Hello,

We fit out driving simulators, moving seats and small test tables. We need a six-axis Stewart motion platform: an electric base on six legs that moves and tilts whatever we put on it. We expect to take about 50 a year. It is a middle-priced product: our customers compare prices, but they notice play and noise.

The load is 150 kg, with its centre up to 400 mm above the mounting face, accelerated at up to 0.3 g. From middle height the platform should roll, pitch and yaw by 18° each way, shift 180 mm each way in both level directions, and rise and sink by 100 mm, each move by itself. Straight up and down it should reach 200 mm/s. If the power fails, it must stay where it is with the load on.

When parked, the mounting face may be at most 800 mm above the floor, so that people can climb on. The platform must stay inside a clear circle of 1.8 m in every position, and weigh no more than 130 kg for our lifting table. Our loads stand on a 600 mm circle. We drill the holes for them ourselves, so the top must be flat, with nothing standing proud. We also need an opening of at least 300 mm through its middle for cables.

It works indoors, in dry rooms with some dust, for several hours a day. The supply is 220 V, 2.4 kW. The control cabinet stands apart and is a separate order. Its cables must unplug at floor level, and none may fit the wrong place. We bolt the platform to concrete with M12 anchors, set while the finished machine stands in position.

A small machine-building shop will make it. There is no budget for moulds or dies, and two fitters assemble it with hand tools.

Regards

**Design reasoning**

**What each leg has to do**

1. **Load cases.** Load, ring and upper leg parts come to about 175 kg. At middle height a leg's axis has a vertical share of 0.914, so each leg carries 175 × 9.81 / 6 / 0.914 = 313 N at rest. A fault can leave the legs at any mix of lengths between the switches. For that I estimate up to 1,170 N standing and 1,920 N for a moment at 0.3 g, both still to be tested.

2. **Stroke: 225 mm.** An 18° tilt uses leg travel from 16 to 213 mm, the largest demand in the brief. A 300 mm stroke loses twice. It lengthens the closed leg by 75 mm and lifts the parked ring to about 804 mm. It also lets legs differ by more than about 266 mm, where I estimate the linkage has a dead point. Between the rigid stops they can differ by 249 mm.

**Keeping the parked ring low**

3. **Motor beside the barrel.** With the motor in line, 125 mm of body and 30 mm of shaft replace the 52 mm of belt case and plate. The closed leg grows from 694 to 797 mm and the parked ring stands near 835 mm, over the limit. Beside the barrel, with a belt below, it parks at 720 mm.

4. **Plan.** The feet stand in pairs 164 mm apart, 530 mm out. The ring seats are 168 mm apart, 294 mm out, and turned by 60°. The motors face outward, away from the ring.

**Thrust, speed and holding**

5. **Motor and screw.** A 400 W servo motor gives 1.27 N m at 3,000 rpm. Through a 1:1 belt and a 16 × 5 ball screw that is 2π × 1.27 × 0.85 / 0.005 = 1,360 N at 250 mm/s, and three times the thrust for a moment. A 10 mm lead would double the speed but give only 680 N, too little for the 1,170 N.

6. **Brake.** A ball screw runs back under load, so each motor has a spring-applied brake of 2 N m. It holds 2π × 2 / 0.005 = 2,510 N, 2.1 times the 1,170 N of a standing leg.

7. **Belt.** AT5, 255 long, on 24-tooth pulleys. Only the screw's pulley has flanges, so the motor slides into the belt. Slots in the motor plate give 1 mm of take-up each way.

8. **Screw bearings.** A matched pair of 7201 sits in the housing. The payload's push lands on the retainer and its four M4 screws, 4,080 / 4 = 1,020 N each at peak.

**Six freedoms in every leg**

9. **Pinned joints, not balls.** With legs in any mix, I estimate that the fork pin turns by up to 54°. An ordinary ball rod end allows about 15°. So each leg has two crossed pins at the foot, a fork pin at the top, and a swivel under the ring.

10. **Key and spin.** The nut must not turn, so a steel key in the barrel guides the piston. That takes one freedom away, and with only five a leg would hold the ring back. A stud that spins in the rod's end restores it, between two preloaded needle thrust bearings.

11. **Pins and bushes.** The 14 mm pins run in PTFE-lined bushes. At 4,080 N a pin bends by 2,040 × (14.8 − 4.75) = 20.5 N m, which is 77 MPa. The swivel's 18 mm shank, loaded 42 mm from its first bush, sees about 300 MPa, so it is 42CrMo4. Fatigue in the undercut at its shoulder, which is a notch, has still to be worked out.

12. **Folding.** The fork has a sloping slot floor and a scoop, so that it can fold by 50° toward its bracket.

**Running past the end**

13. **Switches, buffers, metal.** Magnetic switches open at both ends of the stroke. After 5 mm more a polyurethane tube of about 650 N/mm takes over. A leg at full speed carries an estimated 4.2 J, which squeezes it by 3.6 mm (½ × 650 × 3.6²), or by about 6 mm if a load of 1,310 N pushes too. Metal meets metal at 7 mm, so the tube's stiffness must be measured.

**Plates and cables**

14. **Base: S235, 9.53 mm.** It gives the foot screws 8 mm of thread and weighs 52 kg, low down where weight does no harm. Three 13.5 mm anchor holes lie where a socket reaches them from above. I estimate that a loose platform would tip at 0.32 g at the edge of its range and at 0.19 g in the farthest pose, so anchoring is compulsory.

15. **Ring: 6061, 712 outside, 374 inside, 11 thick.** It weighs 8.5 kg. In steel it would be 25 kg, all of it moving. The brackets' spigots end 1 mm below its top face.

16. **Leads.** Each leg's four leads hang in a loop between a clamp on the belt case and one on the base. They end in three plugs of different size, and each leg has a coding of its own: the key lies left or right, and a rib stands in one of three places, which makes 2 × 3 = 6. The base's earth wire ends in a square plug on a small panel.

**Making, at 50 a year**

- Base and ring: laser-cut blanks; seats and threads in a jig.
- Plug panels and earth panel: laser-cut, bent once, painted.
- Clevises, links, forks, brackets, belt cases, plates, housings and caps: milled from block. One clevis serves as foot and as rear fork, 600 a year.
- Pins, pistons, rods, plugs, studs, swivels, retainers, collars and tip guides: turned, with milling where needed.
- Barrels: cylinder profile, sawn and bored at the ends. The section as drawn is no usual stock, and must give way to a stock cylinder tube. Keys: bright key steel. Buffers: cut tube.
- Bought: motors, ball screws, bearings, bushes, belts, pulleys, seals, switches, plugs and fasteners.

**Assembly and service**

1. Screw feet, plug panels, earth panel and earth studs to the base, and the brackets to the ring.
2. On the bench, put the piston on the ball nut, then strips, magnet and wear block.
3. Fit the housing with its bearings, then lock nut, tip guide, rod and front buffer.
4. Slide the barrel with its key over the piston. Fit cap, motor plate, belt, motor, belt case and rear clevis.
5. Fit the rod end and fork, and pin the cross link to the rear clevis.
6. Clamp a leg's leads to the base, pin the leg to its foot, slide the swivel through the fork into its bracket and pin it. The ring rests on a stand until the sixth leg is closed.
7. Snap in the plugs and anchor the base.

A leg comes out by its pins, lead clamp, plugs and swivel nut; on the fifth leg the ring's earth wire comes off too. A switch is changed from outside the barrel.

**Check against the brief**

- 150 kg at 0.3 g: met by calculation for the drives, 1,920 N against 4,080 N peak; to be tested. The ring's bending, with each leg pushing 55 mm off its bracket's middle, isn't worked out yet.
- Roll, pitch and yaw 18°: met, 20° within the stroke.
- Shift 180 mm: met, 200 mm. Heave 100 mm: met, 120 mm.
- 200 mm/s in heave: met, at least 250 mm/s.
- Holds without power: met by calculation, 2,510 N against 1,920 N; to be tested.
- Parked height 800 mm: met, 720 mm.
- Clear circle 1.8 m: met. The motors reach about 0.71 m from the centre with a leg leaning 15° out, and the ring's edge 0.56 m when shifted by 200 mm and an estimated 0.8 m with the legs in any mix.
- 130 kg: met. Base, ring with brackets and six legs add up to about 118 kg. Add it up again with the new barrel, and weigh the first one.
- Flat top and 300 mm opening: met, 374 mm opening.
- 600 mm circle: met, but the six brackets lie under the same circle, so the customer's holes must go between them.
- 220 V, 2.4 kW: met in normal work; lifting 175 kg at 0.25 m/s takes 430 W. Six motors at their full 400 W at once would draw more, with their losses, so the cabinet must cap their joint power; its order has to say so.
- Unplugging at floor level: met. Bolted on, the cabinet's earth wire would be the one cable that doesn't unplug, so it has a latched plug that mates with no other cable. Two shorter pilot contacts in it part first and cut the drives' supply; whether the contactors open before the earth parts is to be tested.
- No cable in the wrong place: met as drawn, with six codings for six legs. With only two, the plugs of different corners would be alike, and a crossed cable could drive the wrong leg. Whether all three shells come in six has to be asked.
- M12 anchors set from above: met, the holes lie 395 mm out, 39 mm beyond the parked ring's edge. A hard stop on the brakes may pull about 4.2 kN on one; to be tested.
- No moulds or dies: missed by the barrel, met by all else. A 48 mm bore with a key seat is no usual stock profile, and a section of its own would need an extrusion die. The barrel must be redrawn round a stock cylinder tube, with a key that lies on its plain bore, piston, strips and end blocks to suit, and the room beside the motor worked out again.
- Play, noise, hours of use and assembly with hand tools: to be tested.
- Dust: wipers, seals and filtered breathers guard the cylinders, but the pins' bushes are open; their wear is to be tested.
- Middle price: not costed; needed before release.

**Weak spots that stay open**

- With the load 50 mm off centre, a leg may stand at about 1,310 N, close to the 1,360 N rating. That load must be worked out exactly, and a larger motor taken if it comes out higher.
- Fork and bracket pass within an estimated 3 mm at the switches and 2 mm at the stops.
- The three pins of a leg leave 0.18 mm of lost motion. We have to ask the buyer how much play is allowed; if less, the pins need a closer fit.
- Nothing locates a plug panel until its screws are tight.
- The windows of all three plug panels are alike, so a leg can be put up on the wrong foot, plugs and all, and would then be driven as another. Windows and plugs must be keyed leg by leg, which isn't in the model yet. Even so, each leg's coding must be checked against its foot before the drives are switched on.

The model that follows doesn't have the new barrel yet. It can't be released before that is in, the supplier has confirmed the six codings and the open points above are settled.

design.py (build123d, millimetres) builds the pieces and their assembly, and ends with product, the parts list, where each made piece names the folder of its shop programs. Its other words: bodies: what moves as one, the first standing still; joins: how the copies of a body hold; joints: a tree, each at 0 in the pose drawn; loops: pins that close a linkage; couples: gears, screws, belts and cables; cables: drawn only; order: each copy with the way it comes from, and how far; show: about six seconds of the product at work; carries: the load of its use; yearly: how many are made in a year; spec: the ratings, loads, sizes and flows of such a product; drives: what moves each axis; tools: tool points with their payload. Part 1 of 3:

FILE: design.py
"""Six-axis Stewart motion platform: six folded servo cylinders between a steel base and an aluminium ring."""
from collections import namedtuple
from math import cos, pi, radians, sin, sqrt, tan

from build123d import *


# ---------------------------------------------------------------- sizes
LEAD_IN = 0.5  # chamfer on bores, spigots and shaft ends
RUN = 0.04  # taken off a shaft that runs or slips in its bore
EDGE = 0.3  # break on other turned edges, and on the mouths of holes
BEVEL = 0.5  # round the fork's cheeks, the motor plate and the belt case, where it marks their seam
PILOT_PLAY = 0.1  # added to the bore for a pilot
END_PLAY = 0.1  # of a shaft between two flanged bushes
RELIEF_W = 3  # groove in which a thread ends
UNDERCUT_W, UNDERCUT_H = 1.5, 0.3  # at a shoulder that must seat flat
Thread = namedtuple("Thread", "d pitch")
M3, M4, M5, M6 = Thread(3, 0.5), Thread(4, 0.7), Thread(5, 0.8), Thread(6, 1)
CLEARANCE = {M3: 3.4, M4: 4.5, M5: 5.5, M6: 6.6}
HEAD_D = {M3: 5.5, M4: 7, M5: 8.5, M6: 10}
KEY_AF = {M3: 2.5, M4: 3, M5: 4, M6: 5}
SINK_D, SINK_H = 9.5, 6  # counterbore for an M5 head and its washer
CONTACT_WASHER = (5.3, 9, 0.6)  # its teeth bite through anodising

# Base, ring, and where the legs meet them
CORNERS = (0, 120, 240)
BASE_REACH, BASE_SHORT, BASE_T = 573, 223, 9.53  # centre to a short edge, and its length
BASE_EDGE = 0.8  # takes the sharpness off the cut edges
FOOT_X, FOOT_Y = 82, 530
ANCHOR_X, ANCHOR_Y, ANCHOR_D = 64, 390, 13.5  # one hole in each corner for an M12 floor anchor, open from above between legs and ring
RING_D, RING_BORE, RING_T, RING_EDGE = 712, 374, 11, 0.8
SEAT_X, SEAT_Y = 84, 294
RING_AT, RING_TILT = (0, 10, 735), (-1, 2.4, -1.7)  # centre of the ring's top face, and its turns about x, y and z

# Mounting face shared by clevises and brackets: a spigot and four M6
MOUNT_L, MOUNT_T, MOUNT_R, MOUNT_SPIGOT = 72, 8, 6, 19
MOUNT_HOLES = [(x, y) for x in (-13, 13) for y in (-27, 27)]

# Pinned joints
FOOT_SWING, CROSS_SWING, FORK_SWING, SWIVEL_SWING = (-52, 15), (-46, 46), (-60, 50), (-82, 82)  # from square; the foot leans inward, the fork folds toward its bracket
PIN_D, PIN_HEAD_D, PIN_HEAD_H, PIN_PLAY = 14, 19, 1.5, 0.2
PIN_RUN = 0.03  # ground to f7: a leg's three pins give 0.18 of lost motion
PIN_GROOVE_D, PIN_GROOVE_W, PIN_TIP, CLIP_D, CLIP_T = 12, 1.4, 2.5, 23, 1.3  # DIN 6799
PIN_WASHER = (PIN_D, 26, 1.5)  # ISO 6525
JOINT_W, SLOT_W, EYE_W, EYE_R = 38, 21.2, 19, 13
BUSH_D, BUSH_L, BUSH_FLANGE_D, BUSH_FLANGE_T = 16, 10, 22, 1
CLEVIS_H, CLEVIS_FLOOR, CLEVIS_SPIGOT_H, ROOT_R = 28, 12, 3, 7.5  # above its flange
LINK_L, LINK_NECK_R = 28, 6
FORK_W, FORK_L, FORK_TOP, FORK_SLOT = 37, 44, 14, 28
FOLD_GAP = 1  # between the folded fork and its swivel and bracket

# Upper swivel
SWIVEL_DROP, SWIVEL_REACH = 33, 55  # axis below the ring; fork pin to the middle of the bracket
BRACKET_W, BRACKET_R, BRACKET_SPIGOT_H = 36, 16, 10
SWIVEL_EYE_L, SWIVEL_COLLAR_D, SWIVEL_HEAD_D, SWIVEL_BACK = 33, 25, 35, -EYE_R - 1
SWIVEL_D, SWIVEL_BUSH_D, SWIVEL_BUSH_L, SWIVEL_FLANGE_D = 18, 20, 12, 26
SWIVEL_THREAD, SWIVEL_TAIL_L, SWIVEL_WASHER, SWIVEL_LAND = Thread(12, 1.75), 20, (12.1, 26, 2.75), 2  # the land centres the washer
SWIVEL_CONE_Z = SWIVEL_EYE_L - (SWIVEL_HEAD_D - SWIVEL_COLLAR_D) / 2
SWIVEL_SHOULDER = SWIVEL_REACH - BRACKET_W / 2 - BUSH_FLANGE_T
SWIVEL_JOURNAL_END = SWIVEL_REACH + BRACKET_W / 2 + BUSH_FLANGE_T + END_PLAY
SWIVEL_LAND_END = SWIVEL_JOURNAL_END + SWIVEL_LAND
SWIVEL_END = SWIVEL_JOURNAL_END + SWIVEL_TAIL_L
SLOPE_AT, SCOOP_D, SCOOP_AT = EYE_R + FOLD_GAP, 2 * (BRACKET_R + FOLD_GAP), SWIVEL_SHOULDER - FOLD_GAP

# Leg: z runs up the barrel from the rear clevis pin, and the motor lies toward -y
# The linkage has a dead point where legs differ by 266. They can differ by 225 between the switches, by 235 where the buffers touch,
# and by 249 where these are squeezed and metal meets metal
STROKE, OVERRUN, SQUEEZE = 225, 5, 7
MOTOR_Y = -67.5
CASE_W, CASE_IN, CASE_OUT, CASE_R, CASE_H, CASE_FLOOR, CASE_POCKET_R = 73, 36.5, -109, 2, 41, 9, 23
CASE_SCREWS = [(x, y) for x in (-30, 30) for y in (30, -32, -102.5)]
CASE_DOWELS, DOWEL_D, DOWEL_L = [(0, 30), (30, -67.5)], 4, 10
DOWEL_SLIP, DOWEL_FLOAT = 0.03, 0.5  # the case slips over both dowels: a reamed hole locates it, and a slot, so much longer each way, clocks it
CASE_TAP = 11.5
PLATE_T, BELT_TAKE_UP = 11, 1
NUT_POCKET_W, NUT_POCKET_L, NUT_POCKET_R, NUT_POCKET_H = 9.2, 11.5 + 2 * BELT_TAKE_UP, 2.5, 7.5
SQUARE_NUT_W, SQUARE_NUT_H = 8, 4  # DIN 557 M5
BARREL_W, BARREL_R, BARREL_BORE, BARREL_L, BARREL_TAP = 58, 5, 48, 469, 16
TIE_HOLES = [(x, y) for x in (-22.5, 22.5) for y in (-22.5, 22.5)]
SLOT_AT, SLOT_MOUTH, SLOT_ROOM, SLOT_LIP, SLOT_DEPTH = 14, 5.2, 6.4, 1.3, 4.5  # T-slots for cylinder switches
LINE_AT, LINE_W, LINE_DEPTH = 17, 1.6, 0.6
BARREL_SEAT_D, BARREL_SEAT_L, BARREL_FUNNEL_L = 48.6, 4, 1.5  # bored true to the bore for the end blocks; the funnel leads the guide strips in
BLOCK_R, SPIGOT_D, SPIGOT_H, HOUSING_H, CAP_H, CAP_BOSS_D, CAP_BOSS_H = 3, BARREL_SEAT_D - RUN, 3, 32, 17, 42, 4
ORING_BORE, ORING_CORD, ORING_GROOVE_W, ORING_GROOVE_H = 50, 1.5, 2.1, 1.15
CASE_Z = CLEVIS_H
PLATE_Z = CASE_Z + CASE_H
HOUSING_Z = PLATE_Z + PLATE_T
BARREL_Z = HOUSING_Z + HOUSING_H
CAP_Z = BARREL_Z + BARREL_L
NIPPLE_Z = 345
BREATHER_Z, BREATHER_THREAD_L = 122, 4  # lets air follow the rod; behind the motor

# Ball screw and its fixed bearing
SCREW_D, SCREW_LEAD, SCREW_SEAT_D, SCREW_THREAD, SCREW_START = 16, 5, 10, Thread(12, 1), 39
SCREW_BEARING = (12, 32, 10)  # 7201, a matched pair back to back
RETAINER_D, RETAINER_T, RETAINER_NOSE, RETAINER_BORE, RETAINER_PCD = 49.9, 5, 2.5, 22, 41
RETAINER_HOLES = [(RETAINER_PCD / 2 * x, RETAINER_PCD / 2 * y) for x, y in ((1, 0), (0, 1), (-1, 0), (0, -1))]
RETAINER_GAP = 0.5  # to the housing, so that the nose clamps the outer rings
RETAINER_TAP, HOUSING_BORE, HOUSING_RELIEF_D, HOUSING_RELIEF_H = 9, 18, 26, 2
SEAL = (17, 25, 4)
SPACER_L, LOCK_NUT_D, LOCK_NUT_H = 9, 22, 7
RETAINER_Z = HOUSING_Z - RETAINER_GAP - RETAINER_T
BEARING_Z = RETAINER_Z + RETAINER_T + RETAINER_NOSE
SCREW_SHOULDER = BEARING_Z + 2 * SCREW_BEARING[2]
NUT_D, NUT_L, NUT_FLANGE_D, NUT_FLANGE_T, NUT_FLATS, NUT_PCD = 28, 42, 47, 10, 40, 38  # DIN 69051 form B, flange trimmed
NUT_HOLES = [(s * NUT_PCD / 2 * cos(radians(a)), NUT_PCD / 2 * sin(radians(a))) for s in (-1, 1) for a in (-45, 0, 45)]
TIP_JOURNAL_D, TIP_L, TIP_D, TIP_TAP = 10, 12, 20.2, 12
TIP_GAP = 3  # between tip guide and piston at the front stop

# Piston and rod
NUT_Z = 170
PISTON_D, PISTON_L, PISTON_ROOM, PISTON_WEB, PISTON_WEB_D, PISTON_TAP = 47, 130, 92, 6, 18, 12
NUT_SEAT, PISTON_ROOM_D = 36, 26
PISTON_Z = NUT_Z + NUT_FLANGE_T
STRIP_D, STRIP_T, STRIP_W, STRIP_AT, STRIP_GAP, GROOVE_PLAY = 47.7, 1.5, 9.7, (20, 115), 11, 0.2
MAGNET_T, MAGNET_W, MAGNET_AT = 2, 6, 101
BLOCK_W, BLOCK_L, BLOCK_H, BLOCK_CORNER, BLOCK_Y, BLOCK_AT, BLOCK_SLOT_W, BLOCK_FLOOR = 13, 30, 5.3, 2.5, -17.5, 64, 8.05, 2.7
BLOCK_FLARE, BLOCK_FLARE_L = 0.6, 2.5  # at both mouths of the wear block's slot
KEYWAY_W, GREASE_D, GREASE_AT = 9, 4, NIPPLE_Z - PISTON_Z - STROKE / 2
ROD_D, ROD_BORE, ROD_L, ROD_THREAD, ROD_THREAD_L = 28, 20.575, 342, Thread(27, 1.5), 32  # from 1 1/8 inch tube, wall 4
ROD_PLAY = 0.08  # the chrome takes 0.03 of it
ROD_Z = PISTON_Z + PISTON_ROOM + PISTON_WEB
SCREW_END = ROD_Z + STROKE + OVERRUN + SQUEEZE + TIP_GAP + TIP_L
ROD_BUSH_D, ROD_BUSH_L, CAP_LIP, CAP_LIP_D, WIPER_D, WIPER_H = 32, 25, 1.5, 29.5, 38, 5
WIPER_Z = CAP_Z + CAP_H + CAP_BOSS_H - WIPER_H
ROD_BUSH_Z = WIPER_Z - CAP_LIP - ROD_BUSH_L
CAP_NOSE_D, CAP_NOSE_H = 40, CAP_Z - ROD_BUSH_Z  # holds the whole bush, and meets the front buffer

# Buffers of polyurethane tube, about 650 N/mm. A leg that runs on at full speed (4.2 J) squeezes one by 3.6, and by 6.3 if its largest load
# pushes too; the drive's peak thrust squeezes it as far. The rear one is pressed into the stop collar, the front one grips the rod
BUFFER_GRIP = 1
FRONT_BUFFER_WALL = 5  # 92 Shore A
REAR_BUFFER_WALL = 4  # 95 Shore A; pressed in and fully squeezed, its bore stays clear of the turning screw
REAR_BUFFER_D, REAR_BUFFER_L, REAR_BUFFER_SEAT = 27, 30, 5
REAR_BUFFER_Z = NUT_Z - OVERRUN - REAR_BUFFER_L
REAR_BUFFER = (REAR_BUFFER_D + BUFFER_GRIP - 2 * REAR_BUFFER_WALL, REAR_BUFFER_D + BUFFER_GRIP, REAR_BUFFER_L)
FRONT_BUFFER_Z = PISTON_Z + PISTON_L
FRONT_BUFFER = (ROD_D - BUFFER_GRIP, ROD_D - BUFFER_GRIP + 2 * FRONT_BUFFER_WALL, ROD_BUSH_Z - FRONT_BUFFER_Z - STROKE - OVERRUN)

# Rigid stops, each a cup in which its buffer has room to bulge. At the rear the heads of the nut's screws meet a collar that is pressed into the housing;
# at the front the piston's skirt passes over the cap's nose and meets its spigot
COLLAR_D, COLLAR_CUP_D, COLLAR_SEAT_D, COLLAR_SEAT, COLLAR_PRESS = 44, 33, 27, 8, 0.06
COLLAR_Z = BARREL_Z + SPIGOT_H
COLLAR_H = NUT_Z - M5.d - OVERRUN - SQUEEZE - COLLAR_Z
SKIRT_D, SKIRT_BORE = 46, 42
SKIRT_END = CAP_Z - SPIGOT_H - STROKE - OVERRUN - SQUEEZE - PISTON_Z

# Guide key, held by the row of screws in the outer wall. It stays in the gaps of both guide strips over the whole travel
KEY_W, KEY_H, KEY_EDGE, KEY_Y, KEY_SEAT_W = 7.938, 4, 0.4, -24.5, 8.2  # 5/16 inch key steel
KEY_TIP_W, KEY_TIP_L = 4, 7  # its lower end is pointed, and turns the piston into line as the barrel goes on
KEY_SCREW_TOP, KEY_PITCH, KEY_SCREW_COUNT, KEY_SINK_D = 552, 27.5, 14, 6.8
KEY_SCREWS = [KEY_SCREW_TOP - k * KEY_PITCH for k in range(KEY_SCREW_COUNT)]
KEY_Z = PISTON_Z + STRIP_AT[0] - OVERRUN - SQUEEZE
KEY_L = KEY_SCREW_TOP + KEY_TIP_L - KEY_Z

# Rod end: the stud spins in the plug, which gives the keyed leg its sixth freedom. Its nut preloads two needle thrust bearings,
# one for push and one for pull, so that it has no end play
PLUG_HEAD, PLUG_THREAD, PLUG_THREAD_L, PLUG_RECESS_D, PLUG_BORE, PLUG_FLATS, PLUG_FLATS_L = 12, Thread(22, 1.5), 17, 22.2, 9, 24, 6
SPIN_D, SPIN_BUSH_D, SPIN_BUSH_L = 10, 12, 20
Thrust = namedtuple("Thrust", "bore outside cage plate")  # the needle cage with its own race, and the counter plate
PUSH_BEARING, PULL_BEARING = Thrust(10.1, 22, 2.3, 0.8), Thrust(8.1, 16, 3.5, 2)
STUD_THREAD, STUD_L, STUD_COLLAR_D, STUD_COLLAR_H, STUD_NECK, STUD_TAIL, STUD_TAIL_L = Thread(14, 1.5), 32, 21.8, 3, 5, Thread(8, 1.25), 12
STUD_RELIEF_W = 2
STUD_FLATS, STUD_FLATS_L, STUD_FLATS_Z = 12, 4, 0.3
JAM_NUT_H = 12.8
PLUG_Z = ROD_Z + ROD_L
STUD_Z = PLUG_Z + PLUG_HEAD
PLUG_FLOOR = PLUG_HEAD - STUD_COLLAR_H - PUSH_BEARING.cage - PUSH_BEARING.plate
STUD_JOURNAL_END = PLUG_FLOOR - SPIN_BUSH_L - PLUG_HEAD + LEAD_IN
STUD_NUT_AT = -(PLUG_HEAD + PLUG_THREAD_L + PULL_BEARING.cage + PULL_BEARING.plate)
STUD_LAND_END = STUD_NUT_AT + LEAD_IN  # the land centres the pull bearing, and stops short of the nut
STUD_END = STUD_NUT_AT - STUD_TAIL_L
CLOSED = STUD_Z + STUD_NECK + JAM_NUT_H + FORK_L  # pin to pin

# Motor: the usual 60 mm servo flange, pilot 50, four holes on a circle of 70, shaft 14 with a 5 mm key
MOTOR_W, MOTOR_PILOT, MOTOR_PILOT_H, MOTOR_PCD, MOTOR_SHAFT_D, MOTOR_SHAFT_L = 60, 50, 3, 70, 14, 30
MOTOR_EAR_T, MOTOR_FLANGE_T, MOTOR_BODY_TOP, MOTOR_L = 7, 16, 88, 125
CORE_D, CORE_Z, CORE_L, AIR_GAP = 28, 22, 46, 0.5  # the rotor's magnet core
MOTOR_HOLES = [(x * MOTOR_PCD / sqrt(8), y * MOTOR_PCD / sqrt(8)) for x in (-1, 1) for y in (-1, 1)]
POWER_OUTLET_Z, ENCODER_OUTLET_Z, OUTLET_W, OUTLET_L, OUTLET_H, OUTLET_NECK = 64, 110, 22, 20, 8, 4
RATING_PLATE_W, RATING_PLATE_L, RATING_PLATE_T, RATING_PLATE_Z = 22, 36, 0.4, 50

# Belt drive, AT5, 1 to 1. Only the screw's pulley has flanges, so the motor slides into the belt and out again
TEETH, BELT_PITCH, BELT_W, BELT_BACK, BELT_Z, PITCH_LINE = 24, 5, 15, 1.5, 55, 0.61
TOOTH_H, TOOTH_TIP, TOOTH_FLANK, TOOTH_PLAY = 1.2, 2.5, 25, 0.1
PULLEY_W, PULLEY_FLANGE_D, PULLEY_FLANGE_T, PULLEY_HUB_D, PULLEY_HUB_L = 17, 42, 1, 28, 7
PULLEY_R = TEETH * BELT_PITCH / (2 * pi) - PITCH_LINE
PULLEY_HALF = PULLEY_W / 2 + PULLEY_FLANGE_T
SET_SCREW_AT = PULLEY_HALF + PULLEY_HUB_L / 2
ShaftKey = namedtuple("ShaftKey", "w length depth z")  # DIN 6885 A
SCREW_KEY, MOTOR_KEY = ShaftKey(3, 16, 1.8, 53), ShaftKey(5, 18, 3, 61)

# Switches, clips, leads, plugs and earth studs
SWITCH_L, SWITCH_SCREW_AT, SWITCH_TAB_L, SWITCH_TAB_T = 25, 9, 10, 0.7
SWITCH_REACH = 5  # a switch opens when the magnet is so near, and stays open up to the buffer
SWITCH_Z = [PISTON_Z + MAGNET_AT + MAGNET_W / 2 + travel for travel in (-SWITCH_REACH, STROKE + SWITCH_REACH)]
SLOT_NUT_L, SLOT_NUT_T, SLOT_NUT_NECK, SLOT_PLAY = 12, 2.4, 1, 0.2  # it bears on 12 mm2 of lip: 70 MPa with an earth clip's screw at 0.5 N m
POWER_D, ENCODER_D, WIRE_D, EARTH_D = 6, 5, 2.5, 4.4
SLOT_CLIP_L, SLOT_CLIP_Z, SLOT_CLIP_BARB, EARTH_CLIP_Z = 12, 146, 0.4, (150, 480)
P_CLIP_D, P_CLIP_WALL, P_CLIP_W, P_CLIP_EAR_T, P_CLIP_HOLE_AT, EARTH_CLIP_HOLE_AT = 11, 1.5, 9, 1, -12.5, -9
BASE_CLAMP_X, BASE_CLAMP_Y = 58, 50  # from the foot
LEAD_CLAMP_Y, LEAD_CLAMP_Z, LEAD_CLAMP_TAP = -50, 36, 8.5  # on the belt case's side
LOOP_X, LOOP_Y, LOOP_SLANT = 60, -34, 25  # middle of the slack loop between these two clamps, from the foot, and its slant outward
Loop = namedtuple("Loop", "z fall turn")  # its height and slope there, and the turn of the clamp on the base, which makes it bow away from the foot
INNER_LOOP, OUTER_LOOP = Loop(38, 62, 10), Loop(22, 48, 30)  # for leads between the legs of a pair, and outside them
Plug = namedtuple("Plug", "w h z")  # the shell, and its row in the panel. Each job has a shell of its own, and the motor's is the largest
POWER_PLUG, SIGNAL_PLUG, SWITCH_PLUG = Plug(16, 12, 39), Plug(13, 9, 24), Plug(9, 7, 12)
PLUG_SHELLS = (POWER_PLUG, SIGNAL_PLUG, SWITCH_PLUG)
EARTH_PLUG = Plug(12, 12, 12)  # square, so that it mates with no other cable
CODINGS = "ABCDEF"  # one for each leg
PLUG_L, PLUG_COLLAR_AT, PLUG_BARB, PLUG_PLAY, PLUG_KEY, PLUG_RIB = 22, 8, 0.5, 0.2, 2.5, 1
PANEL_X, PANEL_Y, PANEL_W, PANEL_H, PANEL_FOOT, PANEL_T, PANEL_R = 112, 392, 50, 49, 20, 1.52, 3
PANEL_COLUMN, PANEL_SCREWS = 12, [(-16, 13), (16, 13)]
EARTH_PANEL_AT, EARTH_PANEL_W, EARTH_PANEL_H, EARTH_PANEL_SCREWS = 95, 34, 24, [(-12, 13), (12, 13)]  # from its earth stud
PANEL_WAYS = [(-75, -40), (-35, -50)]  # where leads from between the legs run along behind the panel, clear of the anchor, to its left and right column
LUG_T, LUG_L, LUG_W, EARTH_WASHER, EARTH_TAP, EARTH_TAIL = 1, 17, 6, (4.3, 8, 0.5), 7.6, 38
LEAD_SIDES = (1, 1, 1, 1, 1, -1)  # the side of each leg on which its leads run
EARTH_LEG = 4  # the ring's earth wire runs down its free side


# ---------------------------------------------------------------- sketches
BOTTOM = (Align.CENTER, Align.CENTER, Align.MIN)
TOP = (Align.CENTER, Align.CENTER, Align.MAX)


def chamfered(points):
    """The corners of an outline; a third number breaks that corner by so much."""
    out = []
    for k, (r, z, *size) in enumerate(points):
        if not size:
            out.append((r, z))
            continue
        for other in (points[k - 1], points[(k + 1) % len(points)]):
            way = (Vector(other[:2]) - Vector(r, z)).normalized() * size[0]
            out.append((r + way.X, z + way.Y))
    return out


def half_section(points):
    """Half of a turned piece's section, from (radius, z) corners."""
    with BuildSketch(Plane.XZ) as section:
        Polygon(*chamfered(points), align=None)
    return section.sketch


def sleeve_section(bore, outside, length, edge=EDGE):
    return [(bore / 2, 0, edge), (outside / 2, 0, edge), (outside / 2, length, edge), (bore / 2, length, edge)]


def relief(thread):
    """Radius of the groove in which an outside thread ends."""
    return thread.d / 2 - 0.75 * thread.pitch


def undercut(radius, shoulder, side):
    """Corners, by rising z, of the undercut on a journal that lies above (1) or below (-1) its shoulder."""
    end = shoulder + side * UNDERCUT_W
    return [(radius - UNDERCUT_H, shoulder), (radius - UNDERCUT_H, end), (radius, end)][::side]


def rounds_at(part, z, *diameters):
    """The circular edges of these diameters at that height."""
    return [e for e in part.edges().filter_by(GeomType.CIRCLE)
            if abs(e.arc_center.Z - z) < 1e-3 and abs(e.normal().Z) > 0.99 and any(abs(2 * e.radius - d) < 1e-3 for d in diameters)]


def tapped(thread, start, end):
    return {"male": False, "d": thread.d, "pitch": thread.pitch, "from": list(start), "to": list(end)}


def threaded(thread, start, end):
    return {**tapped(thread, start, end), "male": True}


def drilled_depth(thread, depth):
    """Depth of the full core hole under a blind thread."""
    return depth + 2 * thread.pitch


def blind_thread(thread, depth):
    """A blind tapped hole with its core hole and drill point, from z = 0 downward."""
    core, floor = (thread.d - thread.pitch) / 2, drilled_depth(thread, depth)
    corners = [(0, 0), (thread.d / 2, 0), (thread.d / 2, -depth), (core, -depth), (core, -floor), (0, -floor - core / tan(radians(59)))]
    with BuildPart() as hole:
        revolve(half_section(corners), Axis.Z)
    return hole.part


def base_corners():
    return [tuple(Vector(side * BASE_SHORT / 2, -BASE_REACH).rotate(Axis.Z, a))[:2] for a in CORNERS for side in (-1, 1)]


def case_outline():
    with BuildSketch() as outline:
        with Locations((0, (CASE_IN + CASE_OUT) / 2)):
            RectangleRounded(CASE_W, CASE_IN - CASE_OUT, CASE_R)
    return outline.sketch


def case_pocket():
    with BuildSketch() as pocket:
        SlotCenterPoint((0, (MOTOR_Y - BELT_TAKE_UP) / 2), (0, 0), 2 * CASE_POCKET_R)
    return pocket.sketch


def dowel_slot():
    """Takes the second dowel, and points at the first, so that their distance is free."""
    first, second = (Vector(dowel) for dowel in CASE_DOWELS)
    with BuildSketch() as slot:
        SlotCenterPoint(second, second + (first - second).normalized() * DOWEL_FLOAT, DOWEL_D + DOWEL_SLIP)
    return slot.sketch


def pedestal_outline(height, radius):
    """Side view of a clevis or bracket: a round-topped post on its flange."""
    with BuildSketch() as outline:
        Rectangle(MOUNT_L, MOUNT_T, align=(Align.CENTER, Align.MIN))
        Rectangle(2 * radius, height, align=(Align.CENTER, Align.MIN))
        with Locations((0, height)):
            Circle(radius)
    return outline.sketch


def clevis_outline():
    with BuildSketch() as outline:
        add(pedestal_outline(CLEVIS_H, EYE_R))
        fillet([v for v in outline.vertices() if abs(v.Y - MOUNT_T) < 1e-3 and abs(v.X) < MOUNT_L / 4], ROOT_R)
    return outline.sketch


def link_outline():
    """One eye seen along its pin, and the other eye edge on."""
    with BuildSketch() as outline:
        Circle(EYE_R)
        Rectangle(EYE_W, LINK_L + EYE_R, align=(Align.CENTER, Align.MIN))
        fillet([v for v in outline.vertices() if abs(abs(v.X) - EYE_W / 2) < 1e-3 and 0 < v.Y < EYE_R], LINK_NECK_R)
    return outline.sketch


def fork_outline():
    with BuildSketch() as outline:
        with Locations((0, FORK_TOP)):
            Rectangle(FORK_W, FORK_L + FORK_TOP, align=(Align.CENTER, Align.MAX))
        fillet(outline.vertices().group_by(Axis.Y)[-1], EYE_R)
    return outline.sketch


def swivel_eye_outline():
    with BuildSketch() as outline:
        Circle(EYE_R)
        Rectangle(2 * EYE_R, SWIVEL_SHOULDER, align=(Align.CENTER, Align.MIN))
    return outline.sketch


def barrel_section():
    half = BARREL_W / 2
    with BuildSketch() as section:
        RectangleRounded(BARREL_W, BARREL_W, BARREL_R)
        Circle(BARREL_BORE / 2, mode=Mode.SUBTRACT)
        Rectangle(KEY_SEAT_W, -KEY_Y, align=(Align.CENTER, Align.MAX), mode=Mode.SUBTRACT)
        for side in (-1, 1):
            with Locations(*[(side * (half - SLOT_DEPTH / 2), y) for y in (-SLOT_AT, SLOT_AT)]):
                Rectangle(SLOT_DEPTH, SLOT_MOUTH, mode=Mode.SUBTRACT)
                with Locations((-side * SLOT_LIP / 2, 0)):
                    Rectangle(SLOT_DEPTH - SLOT_LIP, SLOT_ROOM, mode=Mode.SUBTRACT)
            with Locations(*[(x, side * (half + LINE_W / 2 - LINE_DEPTH)) for x in (-LINE_AT, LINE_AT)]):
                Circle(LINE_W / 2, mode=Mode.SUBTRACT)
    return section.sketch


# ---------------------------------------------------------------- base, ring and pinned joints
FEET = [Rot(0, 0, a) * Pos(side * FOOT_X, -FOOT_Y, BASE_T) for a in CORNERS for side in (-1, 1)]
SEATS = [Rot(0, 0, a + 60 * side) * Pos(-side * SEAT_X, -SEAT_Y, -RING_T) for a in CORNERS for side in (-1, 1)]
ANCHORS = [tuple(Vector(ANCHOR_X, -ANCHOR_Y).rotate(Axis.Z, a))[:2] for a in CORNERS]
PANELS = [Rot(0, 0, a) * Pos(PANEL_X, -PANEL_Y, BASE_T) for a in CORNERS]
LOOPS = [OUTER_LOOP if side == (-1, 1)[k % 2] else INNER_LOOP for k, side in enumerate(LEAD_SIDES)]
P_CLIPS = [foot * Pos(side * BASE_CLAMP_X, BASE_CLAMP_Y) * Rot(0, 0, side * loop.turn) for foot, side, loop in zip(FEET, LEAD_SIDES, LOOPS)]

# Earth studs, each for one wire, and behind each the clamp for that wire: the earth plug's, and both ends of the ring's
FEED_EARTH, BASE_EARTH = FEET[EARTH_LEG] * Pos(112, 150), FEET[EARTH_LEG] * Pos(72, 126) * Rot(0, 0, 140)
RING_EARTH = SEATS[EARTH_LEG] * Pos(62, 38) * Rot(180, 0, 0)
FEED_CLIP, BASE_CLIP, RING_CLIP = (stud * Pos(0, EARTH_TAIL) for stud in (FEED_EARTH, BASE_EARTH, RING_EARTH))
EARTH_PANEL = FEED_EARTH * Pos(0, EARTH_PANEL_AT)
RING_M4 = [RING_EARTH, RING_CLIP * Pos(EARTH_CLIP_HOLE_AT, 0)]
BASE_M4 = [tuple(place.position)[:2] for place in (FEED_EARTH, BASE_EARTH, *[clip * Pos(EARTH_CLIP_HOLE_AT, 0) for clip in (FEED_CLIP, BASE_CLIP)],
                                                   *[clip * Pos(P_CLIP_HOLE_AT, 0) for clip in P_CLIPS], *[panel * Pos(x, y) for panel in PANELS for x, y in PANEL_SCREWS],
                                                   *[EARTH_PANEL * Pos(x, y) for x, y in EARTH_PANEL_SCREWS])]
FOOT_SPIGOTS = [tuple(foot.position)[:2] for foot in FEET]
FOOT_SCREWS = [tuple((foot * Pos(x, y)).position)[:2] for foot in FEET for x, y in MOUNT_HOLES]
SEAT_SPIGOTS = [tuple(seat.position)[:2] for seat in SEATS]
SEAT_SCREWS = [tuple((seat * Pos(y, x)).position)[:2] for seat in SEATS for x, y in MOUNT_HOLES]


def make_base():
    with BuildPart() as base:
        with BuildSketch():
            Polygon(*base_corners(), align=None)
            with Locations(*FOOT_SPIGOTS):
                Circle(MOUNT_SPIGOT / 2, mode=Mode.SUBTRACT)
            with Locations(*FOOT_SCREWS):
                Circle(M6.d / 2, mode=Mode.SUBTRACT)
            with Locations(*BASE_M4):
                Circle(M4.d / 2, mode=Mode.SUBTRACT)
            with Locations(*ANCHORS):
                Circle(ANCHOR_D / 2, mode=Mode.SUBTRACT)
        extrude(amount=BASE_T)
        chamfer([e for e in base.edges().filter_by(GeomType.LINE) if e.length > BASE_SHORT / 2], BASE_EDGE)
        chamfer(rounds_at(base, BASE_T, MOUNT_SPIGOT), LEAD_IN)
    return base.part


def make_ring():
    with BuildPart() as ring:
        with BuildSketch():
            Circle(RING_D / 2)
            Circle(RING_BORE / 2, mode=Mode.SUBTRACT)
            with Locations(*SEAT_SPIGOTS):
                Circle(MOUNT_SPIGOT / 2, mode=Mode.SUBTRACT)
            with Locations(*SEAT_SCREWS):
                Circle(M6.d / 2, mode=Mode.SUBTRACT)
        extrude(amount=-RING_T)
        chamfer(rounds_at(ring, 0, RING_D, RING_BORE) + rounds_at(ring, -RING_T, RING_D, RING_BORE), RING_EDGE)
        chamfer(rounds_at(ring, -RING_T, MOUNT_SPIGOT), LEAD_IN)
        chamfer(rounds_at(ring, 0, MOUNT_SPIGOT, M6.d), EDGE)
        with Locations(*RING_M4):
            add(blind_thread(M4, EARTH_TAP), mode=Mode.SUBTRACT)
    return ring.part


def panel_windows():
    """Middle and size of the windows for a corner's plugs, leg by leg: power, signal and switches."""
    return [(side * PANEL_COLUMN, shell.z, shell.w + PLUG_PLAY, shell.h + PLUG_PLAY) for side in (-1, 1) for shell in PLUG_SHELLS]


def bent_panel(width, height, windows, screws):
    """A bent angle with windows for plugs in its upright."""
    with BuildPart() as panel:
        with BuildSketch(Plane.YZ) as section:
            Polygon((0, 0), (PANEL_FOOT, 0), (PANEL_FOOT, PANEL_T), (PANEL_T, PANEL_T), (PANEL_T, height), (0, height), align=None)
            fillet(section.vertices().sort_by_distance((0, 0, 0))[1], PANEL_T)
            fillet(section.vertices().sort_by_distance((0, 0, 0))[0], 2 * PANEL_T)
        extrude(amount=width / 2, both=True)
        fillet(panel.edges().filter_by(Axis.Y).group_by(Axis.Z)[-1] + panel.edges().filter_by(Axis.Z).group_by(Axis.Y)[-1], PANEL_R)
        with BuildSketch(Plane.XZ):
            for x, z, w, h in windows:
                with Locations((x, z)):
                    Rectangle(w, h)
        extrude(amount=-PANEL_T, mode=Mode.SUBTRACT)
        with Locations(*screws):
            Hole(CLEARANCE[M4] / 2)
    return panel.part


def make_plug_panel():
    """Holds the plugs of two legs."""
    return bent_panel(PANEL_W, PANEL_H, panel_windows(), PANEL_SCREWS)


def make_earth_panel():
    """Holds the plug for the cabinet's earth wire."""
    return bent_panel(EARTH_PANEL_W, EARTH_PANEL_H, [(0, EARTH_PLUG.z, EARTH_PLUG.w + PLUG_PLAY, EARTH_PLUG.h + PLUG_PLAY)], EARTH_PANEL_SCREWS)


def make_clevis():
    """Serves as the foot on the base and as the rear fork under the belt case. The pin lies along x."""
    with BuildPart() as clevis:
        extrude(Plane.YZ * clevis_outline(), JOINT_W / 2, both=True)
        fillet([e for e in clevis.edges().filter_by(Axis.Z) if abs(e.center().Y) > MOUNT_L / 2 - 1], MOUNT_R)
        with Locations((0, 0, CLEVIS_FLOOR)):
            Box(SLOT_W, MOUNT_L, 2 * CLEVIS_H, align=BOTTOM, mode=Mode.SUBTRACT)
        Cylinder((MOUNT_SPIGOT - RUN) / 2, CLEVIS_SPIGOT_H, align=TOP)
        chamfer(rounds_at(clevis, -CLEVIS_SPIGOT_H, MOUNT_SPIGOT - RUN), LEAD_IN)
        with Locations(*MOUNT_HOLES):
            Hole(CLEARANCE[M6] / 2)
        with Locations(Plane.YZ * Pos(0, CLEVIS_H)):
            Hole(PIN_D / 2)
    return clevis.part


def make_cross_link():
    """Two eyes square to each other: the lower pin lies along x, the upper one along y."""
    with BuildPart() as link:
        extrude(Plane.YZ * link_outline(), EYE_R, both=True)
        extrude(Plane((0, 0, LINK_L), x_dir=(1, 0, 0), z_dir=(0, 1, 0)) * link_outline(), EYE_R, both=True, mode=Mode.INTERSECT)
        with Locations(Plane.YZ, Plane.XZ * Pos(0, LINK_L)):
            Hole(BUSH_D / 2)
        chamfer([e for e in link.edges().filter_by(GeomType.CIRCLE) if abs(2 * e.radius - BUSH_D) < 1e-3], LEAD_IN)
    return link.part


PIN_GROOVE_Z = JOINT_W + PIN_WASHER[2] + PIN_PLAY
PIN_L = PIN_GROOVE_Z + PIN_GROOVE_W + PIN_TIP


def pin_section():
    r = (PIN_D - PIN_RUN) / 2
    return [(0, -PIN_HEAD_H), (PIN_HEAD_D / 2, -PIN_HEAD_H, LEAD_IN), (PIN_HEAD_D / 2, 0), *undercut(r, 0, 1),
            (r, PIN_GROOVE_Z), (PIN_GROOVE_D / 2, PIN_GROOVE_Z), (PIN_GROOVE_D / 2, PIN_GROOVE_Z + PIN_GROOVE_W),
            (r, PIN_GROOVE_Z + PIN_GROOVE_W), (r, PIN_L, 2 * LEAD_IN), (0, PIN_L)]


def make_joint_pin():
    with BuildPart() as pin:
        revolve(half_section(pin_section()), Axis.Z)
    return pin.part


FOLDED = 90 + FORK_SWING[1]  # the swivel's turn about y from the fork's axis


def make_rod_fork():
    """The origin is the middle of the pin, which lies along y. The side at +x faces the bracket, and is relieved so that the fork can fold."""
    with BuildPart() as fork:
        extrude(Plane.XZ * fork_outline(), JOINT_W / 2, both=True)
        chamfer(fork.edges().filter_by(Plane.XZ), BEVEL)
        with Locations((0, 0, -FORK_SLOT)):
            Box(FORK_W, SLOT_W, FORK_L + FORK_TOP, align=BOTTOM, mode=Mode.SUBTRACT)
        with Locations(Plane.XZ):
            Hole(PIN_D / 2)
        Cylinder(STUD_THREAD.d / 2, FORK_L, align=TOP, mode=Mode.SUBTRACT)
        with Locations(Rot(0, FOLDED, 0)):  # a slope in the slot's floor for the swivel, and a scoop for the bracket
            Box(2 * SLOPE_AT, SLOT_W, FORK_L + FORK_TOP, align=BOTTOM, mode=Mode.SUBTRACT)
            with Locations((0, 0, SCOOP_AT)):
                Cylinder(SCOOP_D / 2, FORK_L, align=BOTTOM, mode=Mode.SUBTRACT)
    return fork.part


def swivel_section():
    """The turned shank, behind a head from which the eye is milled."""
    r, t, end, land = (SWIVEL_D - RUN) / 2, SWIVEL_THREAD, SWIVEL_JOURNAL_END, SWIVEL_LAND_END
    return [(0, SWIVEL_BACK), (SWIVEL_HEAD_D / 2, SWIVEL_BACK), (SWIVEL_HEAD_D / 2, SWIVEL_CONE_Z), (SWIVEL_COLLAR_D / 2, SWIVEL_EYE_L),
            (SWIVEL_COLLAR_D / 2, SWIVEL_SHOULDER), *undercut(r, SWIVEL_SHOULDER, 1), (r, end, LEAD_IN), (t.d / 2, end), (t.d / 2, land),
            (relief(t), land), (relief(t), land + RELIEF_W), (t.d / 2, land + RELIEF_W), (t.d / 2, SWIVEL_END, 1), (0, SWIVEL_END)]


def make_swivel():
    """The origin is the middle of the fork pin, which lies along y; the shank points to +z. All of it passes between the fork's cheeks."""
    with BuildPart() as swivel:
        extrude(Plane.XZ * swivel_eye_outline(), EYE_W / 2, both=True)
        with Locations((0, 0, SWIVEL_SHOULDER)):
            Cylinder(SWIVEL_HEAD_D / 2, SWIVEL_END, align=BOTTOM)
        revolve(half_section(swivel_section()), Axis.Z, mode=Mode.INTERSECT)
        with Locations(Plane.XZ):
            Hole(BUSH_D / 2)
        chamfer([e for e in swivel.edges().filter_by(GeomType.CIRCLE) if abs(2 * e.radius - BUSH_D) < 1e-3 and abs(e.arc_center.Z) < 1], LEAD_IN)
    return swivel.part


def make_bracket():
    """The bore lies along x, and takes a flanged bush at each end."""
    with BuildPart() as bracket:
        extrude(Plane.YZ * pedestal_outline(SWIVEL_DROP, BRACKET_R), BRACKET_W / 2, both=True)
        fillet([e for e in bracket.edges().filter_by(Axis.Z) if abs(e.center().Y) > MOUNT_L / 2 - 1], MOUNT_R)
        Cylinder((MOUNT_SPIGOT - RUN) / 2, BRACKET_SPIGOT_H, align=TOP)
        chamfer(rounds_at(bracket, -BRACKET_SPIGOT_H, MOUNT_SPIGOT - RUN), LEAD_IN)
        with Locations(*MOUNT_HOLES):
            Hole(CLEARANCE[M6] / 2)
        with Locations(Plane.YZ * Pos(0, SWIVEL_DROP)):
            Hole(SWIVEL_BUSH_D / 2)
        chamfer([e for e in bracket.edges().filter_by(GeomType.CIRCLE) if abs(2 * e.radius - SWIVEL_BUSH_D) < 1e-3], LEAD_IN)
    return bracket.part


# ---------------------------------------------------------------- cylinder: what stands still
CASE_MOUNT_HOLES = [(y, x) for x, y in MOUNT_HOLES]
MOTOR_SCREWS = [(x, MOTOR_Y + y) for x, y in MOTOR_HOLES]
DOWEL_DEPTH = DOWEL_L / 2 + 2
CLAMP_SEATS = {side: Plane((side * CASE_W / 2, LEAD_CLAMP_Y, LEAD_CLAMP_Z - CASE_Z), x_dir=(0, 1, 0), z_dir=(side, 0, 0)).location for side in (-1, 1)}


def make_belt_case():
    with BuildPart() as case:
        extrude(case_outline(), CASE_H)
        chamfer(case.edges().filter_by(Plane.XY), BEVEL)
        extrude(Plane.XY.offset(CASE_FLOOR) * case_pocket(), CASE_H, mode=Mode.SUBTRACT)
        with Locations(Rot(180, 0, 0)):
            Hole(MOUNT_SPIGOT / 2, CLEVIS_SPIGOT_H + 1)
        with Locations(*[Pos(x, y) * Rot(180, 0, 0) for x, y in CASE_SCREWS]):
            CounterBoreHole(CLEARANCE[M5] / 2, SINK_D / 2, SINK_H)
        with Locations(*[Pos(x, y) * Rot(180, 0, 0) for x, y in CASE_MOUNT_HOLES]):
            add(blind_thread(M6, CASE_TAP), mode=Mode.SUBTRACT)
        extrude(Plane.XY.offset(CASE_H) * dowel_slot(), -DOWEL_DEPTH, mode=Mode.SUBTRACT)
        chamfer(case.edges(Select.LAST).group_by(Axis.Z)[-1], EDGE)
        with Locations((*CASE_DOWELS[0], CASE_H)):
            CounterBoreHole(DOWEL_D / 2 - 0.1, (DOWEL_D + DOWEL_SLIP) / 2, DOWEL_DEPTH, DOWEL_DEPTH + 1)
        chamfer(rounds_at(case, CASE_H, DOWEL_D + DOWEL_SLIP), EDGE)
        with Locations(*[seat * Pos(P_CLIP_HOLE_AT, 0) for seat in CLAMP_SEATS.values()]):  # the leads' clamp goes on either side
            add(blind_thread(M4, LEAD_CLAMP_TAP), mode=Mode.SUBTRACT)
        chamfer(rounds_at(case, 0, MOUNT_SPIGOT), LEAD_IN)
    return case.part


def make_motor_plate():
    """The motor's pilot and screws lie in slots, so that the belt can be tensioned."""
    with BuildPart() as plate:
        with BuildSketch():
            add(case_outline())
            Circle((RETAINER_D + PILOT_PLAY) / 2, mode=Mode.SUBTRACT)
            with Locations((0, MOTOR_Y)):
                SlotCenterToCenter(2 * BELT_TAKE_UP, MOTOR_PILOT + PILOT_PLAY, rotation=90, mode=Mode.SUBTRACT)
            with Locations(*MOTOR_SCREWS):
                SlotCenterToCenter(2 * BELT_TAKE_UP, CLEARANCE[M5], rotation=90, mode=Mode.SUBTRACT)
            with Locations(*CASE_SCREWS):
                Circle(M5.d / 2, mode=Mode.SUBTRACT)
            with Locations(*CASE_DOWELS):
                Circle(DOWEL_D / 2, mode=Mode.SUBTRACT)
        extrude(amount=PLATE_T)
        chamfer([e for face in plate.faces().filter_by(Plane.XY) for e in face.outer_wire().edges()], BEVEL)
        with BuildSketch():  # pockets that keep the motor's nuts from turning
            with Locations(*MOTOR_SCREWS):
                RectangleRounded(NUT_POCKET_W, NUT_POCKET_L, NUT_POCKET_R)
        extrude(amount=NUT_POCKET_H, mode=Mode.SUBTRACT)
        with Locations(*[Pos(x, y) * Rot(180, 0, 0) for x, y in TIE_HOLES]):
            CounterBoreHole(CLEARANCE[M5] / 2, SINK_D / 2, SINK_H)
    return plate.part


ORING_GROOVE = (ORING_BORE / 2 - 0.1, ORING_BORE / 2 - 0.1 + ORING_GROOVE_W)
HOUSING_SEAT = SCREW_SHOULDER - HOUSING_Z


def oring_groove():
    with BuildSketch() as groove:
        Circle(ORING_GROOVE[1])
        Circle(ORING_GROOVE[0], mode=Mode.SUBTRACT)
    return groove.sketch


def end_block_outline():
    with BuildSketch() as outline:
        RectangleRounded(BARREL_W, BARREL_W, BLOCK_R)
    return outline.sketch


def make_bearing_housing():
    top = HOUSING_H + SPIGOT_H
    with BuildPart() as housing:
        extrude(end_block_outline(), HOUSING_H)
        Cylinder(SPIGOT_D / 2, top, align=BOTTOM)
        extrude(Plane.XY.offset(HOUSING_H) * oring_groove(), -ORING_GROOVE_H, mode=Mode.SUBTRACT)
        with Locations(Rot(180, 0, 0)):
            CounterBoreHole(HOUSING_BORE / 2, SCREW_BEARING[1] / 2, HOUSING_SEAT)
            Hole(HOUSING_RELIEF_D / 2, HOUSING_SEAT + HOUSING_RELIEF_H)
        with Locations((0, 0, top)):
            Hole(COLLAR_SEAT_D / 2, COLLAR_SEAT)
        with Locations(*TIE_HOLES):
            Hole(CLEARANCE[M5] / 2)
        with Locations(*[Pos(x, y) * Rot(180, 0, 0) for x, y in RETAINER_HOLES]):
            add(blind_thread(M4, RETAINER_TAP), mode=Mode.SUBTRACT)
        chamfer(rounds_at(housing, top, SPIGOT_D, COLLAR_SEAT_D) + rounds_at(housing, 0, SCREW_BEARING[1]), LEAD_IN)
    return housing.part


def make_front_cap():
    top = CAP_H + CAP_BOSS_H
    with BuildPart() as cap:
        extrude(end_block_outline(), CAP_H)
        Cylinder(CAP_BOSS_D / 2, top, align=BOTTOM)
        Cylinder(SPIGOT_D / 2, SPIGOT_H, align=TOP)
        Cylinder(CAP_NOSE_D / 2, CAP_NOSE_H, align=TOP)
        extrude(oring_groove(), ORING_GROOVE_H, mode=Mode.SUBTRACT)
        with Locations(Pos(0, 0, -CAP_NOSE_H) * Rot(180, 0, 0)):
            CounterBoreHole(CAP_LIP_D / 2, ROD_BUSH_D / 2, ROD_BUSH_L)
        with Locations((0, 0, top)):
            Hole(WIPER_D / 2, WIPER_H)
        with Locations(*[(x, y, CAP_H) for x, y in TIE_HOLES]):
            CounterBoreHole(CLEARANCE[M5] / 2, SINK_D / 2, SINK_H)
        chamfer(rounds_at(cap, top, CAP_BOSS_D, WIPER_D) + rounds_at(cap, -SPIGOT_H, SPIGOT_D) + rounds_at(cap, -CAP_NOSE_H, CAP_NOSE_D, ROD_BUSH_D), LEAD_IN)
    return cap.part


def barrel_mouth():
    """The wall of the seat at a barrel's end, from its face at z = 0 downward: lead-in, seat and funnel."""
    seat = BARREL_SEAT_D / 2
    return [(seat + LEAD_IN, 0), (seat, -LEAD_IN), (seat, -BARREL_SEAT_L), (BARREL_BORE / 2, -BARREL_SEAT_L - BARREL_FUNNEL_L)]


def make_barrel():
    """Cylinder profile, its bore drawn to H11. This section is no usual stock, and must be redrawn round a stock cylinder tube."""
    with BuildPart() as mouth:
        revolve(half_section([(0, 0), *barrel_mouth(), (0, barrel_mouth()[-1][1])]), Axis.Z)
    with BuildPart() as barrel:
        extrude(barrel_section(), BARREL_L)
        with Locations(Rot(180, 0, 0), Pos(0, 0, BARREL_L)):
            add(mouth.part, mode=Mode.SUBTRACT)
            with Locations(*TIE_HOLES):
                add(blind_thread(M5, BARREL_TAP), mode=Mode.SUBTRACT)
        with Locations(*[Plane.XZ.offset(BARREL_W / 2) * Pos(0, z - BARREL_Z) for z in KEY_SCREWS]):
            CounterSinkHole(CLEARANCE[M3] / 2, KEY_SINK_D / 2, BARREL_W / 4, counter_sink_angle=90)
        with Locations(Plane.XZ.offset(-BARREL_W / 2) * Pos(0, NIPPLE_Z - BARREL_Z)):
            Cylinder(M6.d / 2, BARREL_W / 4, align=BOTTOM, mode=Mode.SUBTRACT)
        with Locations(Plane.XZ.offset(BARREL_W / 2) * Pos(0, BREATHER_Z - BARREL_Z)):
            Cylinder(M5.d / 2, BARREL_W / 4, align=TOP, mode=Mode.SUBTRACT)
    return barrel.part


def make_guide_key():
    with BuildPart() as key:
        with BuildSketch():
            RectangleRounded(KEY_W, KEY_H, KEY_EDGE, align=(Align.CENTER, Align.MIN))
        extrude(amount=KEY_L)
        with BuildSketch(Plane.XZ):
            Polygon((KEY_TIP_W / 2, 0), (KEY_W / 2, KEY_TIP_L), (KEY_W, KEY_TIP_L), (KEY_W, 0), align=None)
            mirror(about=Plane.YZ)
        extrude(amount=-KEY_H, mode=Mode.SUBTRACT)
        with Locations(*[Plane.XZ * Pos(0, z - KEY_Z) for z in KEY_SCREWS]):
            Cylinder(M3.d / 2, 2 * KEY_H, mode=Mode.SUBTRACT)
    return key.part


def retainer_section():
    nose, top = SCREW_BEARING[1] / 2 - 0.05, RETAINER_T + RETAINER_NOSE
    return [(SEAL[1] / 2, 0, LEAD_IN), (RETAINER_D / 2, 0, LEAD_IN), (RETAINER_D / 2, RETAINER_T), (nose, RETAINER_T), (nose, top, EDGE),
            (RETAINER_BORE / 2, top), (RETAINER_BORE / 2, SEAL[2]), (SEAL[1] / 2, SEAL[2])]


def make_bearing_retainer():
    with BuildPart() as retainer:
        revolve(half_section(retainer_section()), Axis.Z)
        with Locations(*RETAINER_HOLES):
            Hole(CLEARANCE[M4] / 2)
    return retainer.part

def collar_section():
    spigot, end, floor = (COLLAR_SEAT_D + COLLAR_PRESS) / 2, LEAD_IN - COLLAR_SEAT, REAR_BUFFER_Z - COLLAR_Z
    cup = floor + REAR_BUFFER_SEAT
    return [(HOUSING_BORE / 2, end), (spigot, end, LEAD_IN), (spigot, 0), (COLLAR_D / 2, 0), (COLLAR_D / 2, COLLAR_H, EDGE), (COLLAR_CUP_D / 2, COLLAR_H, EDGE),
            (COLLAR_CUP_D / 2, cup), (REAR_BUFFER_D / 2, cup, 2 * LEAD_IN), (REAR_BUFFER_D / 2, floor), (HOUSING_BORE / 2, floor)]


def make_stop_collar():
    """Stands on the bearing housing at z = 0. It carries the rear buffer, and its rim is the rear stop.."""
    with BuildPart() as collar:
        revolve(half_section(collar_section()), Axis.Z)
    return collar.part


def make_sleeve(section):
    with BuildPart() as sleeve:
        revolve(half_section(section), Axis.Z)
    return sleeve.part


SEAL_SPACER = sleeve_section(SCREW_BEARING[0] + 0.05, SEAL[0], SPACER_L)
TIP_GUIDE = sleeve_section(TIP_JOURNAL_D + PILOT_PLAY, TIP_D, TIP_L, LEAD_IN)


def make_seal_spacer():
    return make_sleeve(SEAL_SPACER)


def make_rear_buffer():
    return make_washer(*REAR_BUFFER)


def make_front_buffer():
    return make_washer(*FRONT_BUFFER)


def make_tip_guide():
    """Steadies the screw's free end in the rod, and keeps the nut from running off."""
    return make_sleeve(TIP_GUIDE)


# ---------------------------------------------------------------- cylinder: what travels
STRIP, MAGNET = (STRIP_D, STRIP_T, STRIP_W), (PISTON_D, MAGNET_T, MAGNET_W)
PISTON_GROOVES = [(d / 2 - t, z - GROOVE_PLAY / 2, z + w + GROOVE_PLAY / 2) for z, (d, t, w) in ((STRIP_AT[0], STRIP), (MAGNET_AT, MAGNET), (STRIP_AT[1], STRIP))]
ROD_SEAT = PISTON_ROOM + PISTON_WEB


def piston_section():
    r, t = PISTON_D / 2, ROD_THREAD
    grooves = [corner for floor, a, b in PISTON_GROOVES for corner in ((r, a), (floor, a), (floor, b), (r, b))]
    skirt = [(r, PISTON_L - 1), (SKIRT_D / 2, PISTON_L), (SKIRT_D / 2, SKIRT_END, EDGE), (SKIRT_BORE / 2, SKIRT_END, EDGE), (SKIRT_BORE / 2, PISTON_L)]
    return [(NUT_D / 2, 0, LEAD_IN), (r, 0, 1), *grooves, *skirt, (t.d / 2, PISTON_L), (t.d / 2, ROD_SEAT + 4),
            (t.d / 2 + 0.25, ROD_SEAT + 4), (t.d / 2 + 0.25, ROD_SEAT), (PISTON_WEB_D / 2, ROD_SEAT), (PISTON_WEB_D / 2, PISTON_ROOM),
            (PISTON_ROOM_D / 2, PISTON_ROOM), (PISTON_ROOM_D / 2, NUT_SEAT), (NUT_D / 2, NUT_SEAT)]


def make_piston():
    with BuildPart() as piston:
        revolve(half_section(piston_section()), Axis.Z)
        with Locations((0, -NUT_FLATS / 2)):  # way for the guide key
            Box(KEYWAY_W, PISTON_D, SKIRT_END, align=(Align.CENTER, Align.MAX, Align.MIN), mode=Mode.SUBTRACT)
        with BuildSketch(Plane.XZ.offset(-BLOCK_Y)):
            with Locations((0, BLOCK_AT)):
                RectangleRounded(BLOCK_W, BLOCK_L, BLOCK_CORNER)
        extrude(amount=PISTON_D, mode=Mode.SUBTRACT)
        with Locations(Plane.XZ * Pos(0, GREASE_AT)):  # lies under the grease nipple at mid stroke
            Cylinder(GREASE_D / 2, PISTON_D, align=TOP, mode=Mode.SUBTRACT)
        with Locations(*[Pos(x, y) * Rot(180, 0, 0) for x, y in NUT_HOLES]):
            add(blind_thread(M5, PISTON_TAP), mode=Mode.SUBTRACT)
    return piston.part


def block_flank():
    """One flank of the wear block's slot, with its flared mouths."""
    half, end = BLOCK_SLOT_W / 2, BLOCK_L / 2
    return [(half + BLOCK_FLARE, -end), (half, BLOCK_FLARE_L - end), (half, end - BLOCK_FLARE_L), (half + BLOCK_FLARE, end)]


def make_wear_block():
    """Lies in the piston's pocket, and slides along the guide key."""
    with BuildPart() as block:
        with BuildSketch():
            RectangleRounded(BLOCK_W - RUN, BLOCK_L - RUN, BLOCK_CORNER)
        extrude(amount=BLOCK_H)
        with BuildSketch(Plane.XY.offset(BLOCK_FLOOR)):
            Polygon(*block_flank(), *[(-x, -y) for x, y in block_flank()], align=None)
        extrude(amount=BLOCK_H, mode=Mode.SUBTRACT)
    return block.part


ROD_TAP, ROD_SHOULDER = PLUG_THREAD_L + RELIEF_W, ROD_THREAD_L + RELIEF_W


def rod_section():
    r, t = (ROD_D - ROD_PLAY) / 2, ROD_THREAD
    return [(ROD_BORE / 2, 0, LEAD_IN), (t.d / 2, 0, 1), (t.d / 2, ROD_THREAD_L), (relief(t), ROD_THREAD_L), (relief(t), ROD_SHOULDER), (r, ROD_SHOULDER),
            (r, ROD_L, LEAD_IN), (PLUG_THREAD.d / 2, ROD_L), (PLUG_THREAD.d / 2, ROD_L - ROD_TAP), (ROD_BORE / 2, ROD_L - ROD_TAP)]


def make_rod():
    with BuildPart() as rod:
        revolve(half_section(rod_section()), Axis.Z)
    return rod.part


def plug_section():
    t, r, seat = PLUG_THREAD, (ROD_D - ROD_PLAY) / 2, PLUG_FLOOR - SPIN_BUSH_L
    return [(PLUG_BORE / 2, -PLUG_THREAD_L), (t.d / 2, -PLUG_THREAD_L, 0.9), (t.d / 2, -RELIEF_W), (relief(t), -RELIEF_W), (relief(t), 0), (r, 0, 0.3), (r, PLUG_HEAD, 1),
            (PLUG_RECESS_D / 2, PLUG_HEAD), (PLUG_RECESS_D / 2, PLUG_FLOOR), (SPIN_BUSH_D / 2, PLUG_FLOOR, EDGE), (SPIN_BUSH_D / 2, seat), (PLUG_BORE / 2, seat)]


def make_rod_plug():
    with BuildPart() as plug:
        revolve(half_section(plug_section()), Axis.Z)
        with Locations(*[(0, side * (PLUG_FLATS + ROD_D) / 2, PLUG_HEAD) for side in (-1, 1)]):
            Box(ROD_D, ROD_D, PLUG_FLATS_L, align=TOP, mode=Mode.SUBTRACT)
    return plug.part


def stud_section():
    r, tail, land = (SPIN_D - RUN) / 2, STUD_TAIL, STUD_LAND_END
    return [(0, STUD_END), (tail.d / 2, STUD_END, 1), (tail.d / 2, land - STUD_RELIEF_W), (relief(tail), land - STUD_RELIEF_W), (relief(tail), land), (tail.d / 2, land),
            (tail.d / 2, STUD_JOURNAL_END), (r, STUD_JOURNAL_END, LEAD_IN), (r, -STUD_COLLAR_H), (STUD_COLLAR_D / 2, -STUD_COLLAR_H), (STUD_COLLAR_D / 2, 0, LEAD_IN),
            (STUD_THREAD.d / 2, 0), (STUD_THREAD.d / 2, STUD_L, 1), (0, STUD_L)]


def make_spin_stud():
    with BuildPart() as stud:
        revolve(half_section(stud_section()), Axis.Z)
        with Locations(*[(0, side * (STUD_FLATS + STUD_COLLAR_D) / 2, STUD_FLATS_Z) for side in (-1, 1)]):
            Box(STUD_COLLAR_D, STUD_COLLAR_D, STUD_FLATS_L, align=BOTTOM, mode=Mode.SUBTRACT)
    return stud.part


# ---------------------------------------------------------------- bought parts
def make_cap_screw(thread, length):
    with BuildPart() as screw:
        r, head = thread.d / 2, HEAD_D[thread] / 2
        revolve(half_section([(0, -length), (r, -length), (r, 0), (head, 0), (head, thread.d), (0, thread.d)]), Axis.Z)
        with BuildSketch(Plane.XY.offset(thread.d)):
            RegularPolygon(KEY_AF[thread] / 2, 6, major_radius=False)
        extrude(amount=-0.55 * thread.d, mode=Mode.SUBTRACT)
    return screw.part


def make_countersunk_screw(thread, length):
    r, head = thread.d / 2, 1.12 * thread.d
    with BuildPart() as screw:
        revolve(half_section([(0, -length), (r, -length), (r, r - head), (head, 0), (0, 0)]), Axis.Z)
        with BuildSketch():
            RegularPolygon(thread.d / 3, 6, major_radius=False)
        extrude(amount=-0.44 * thread.d, mode=Mode.SUBTRACT)
    return screw.part


def make_set_screw(thread, length):
    with BuildPart() as screw:
        revolve(half_section([(0, -length), (thread.d / 2, -length, 0.12 * thread.d), (thread.d / 2, 0), (0, 0)]), Axis.Z)
        with BuildSketch():
            RegularPolygon(thread.d / 4, 6, major_radius=False)
        extrude(amount=-0.45 * thread.d, mode=Mode.SUBTRACT)
    return screw.part


def make_nut(d, flats, height, collar=0):
    """A hexagon nut; with a collar, a nylon-insert nut."""
    with BuildPart() as nut:
        with BuildSketch():
            RegularPolygon(flats / 2, 6, major_radius=False)
        extrude(amount=height)
        r, edge = flats * 0.58, flats * 0.062
        revolve(half_section([(0, 0), (flats / 2, 0), (r, edge), (r, height - edge), (flats / 2, height), (0, height)]), Axis.Z, mode=Mode.INTERSECT)
        if collar:
            with Locations((0, 0, height)):
                Cone(flats * 0.47, flats * 0.4, collar, align=BOTTOM)
        Hole(d / 2)
    return nut.part


def make_square_nut():
    with BuildPart() as nut:
        Box(SQUARE_NUT_W, SQUARE_NUT_W, SQUARE_NUT_H, align=BOTTOM)
        Hole(M5.d / 2)
    return nut.part
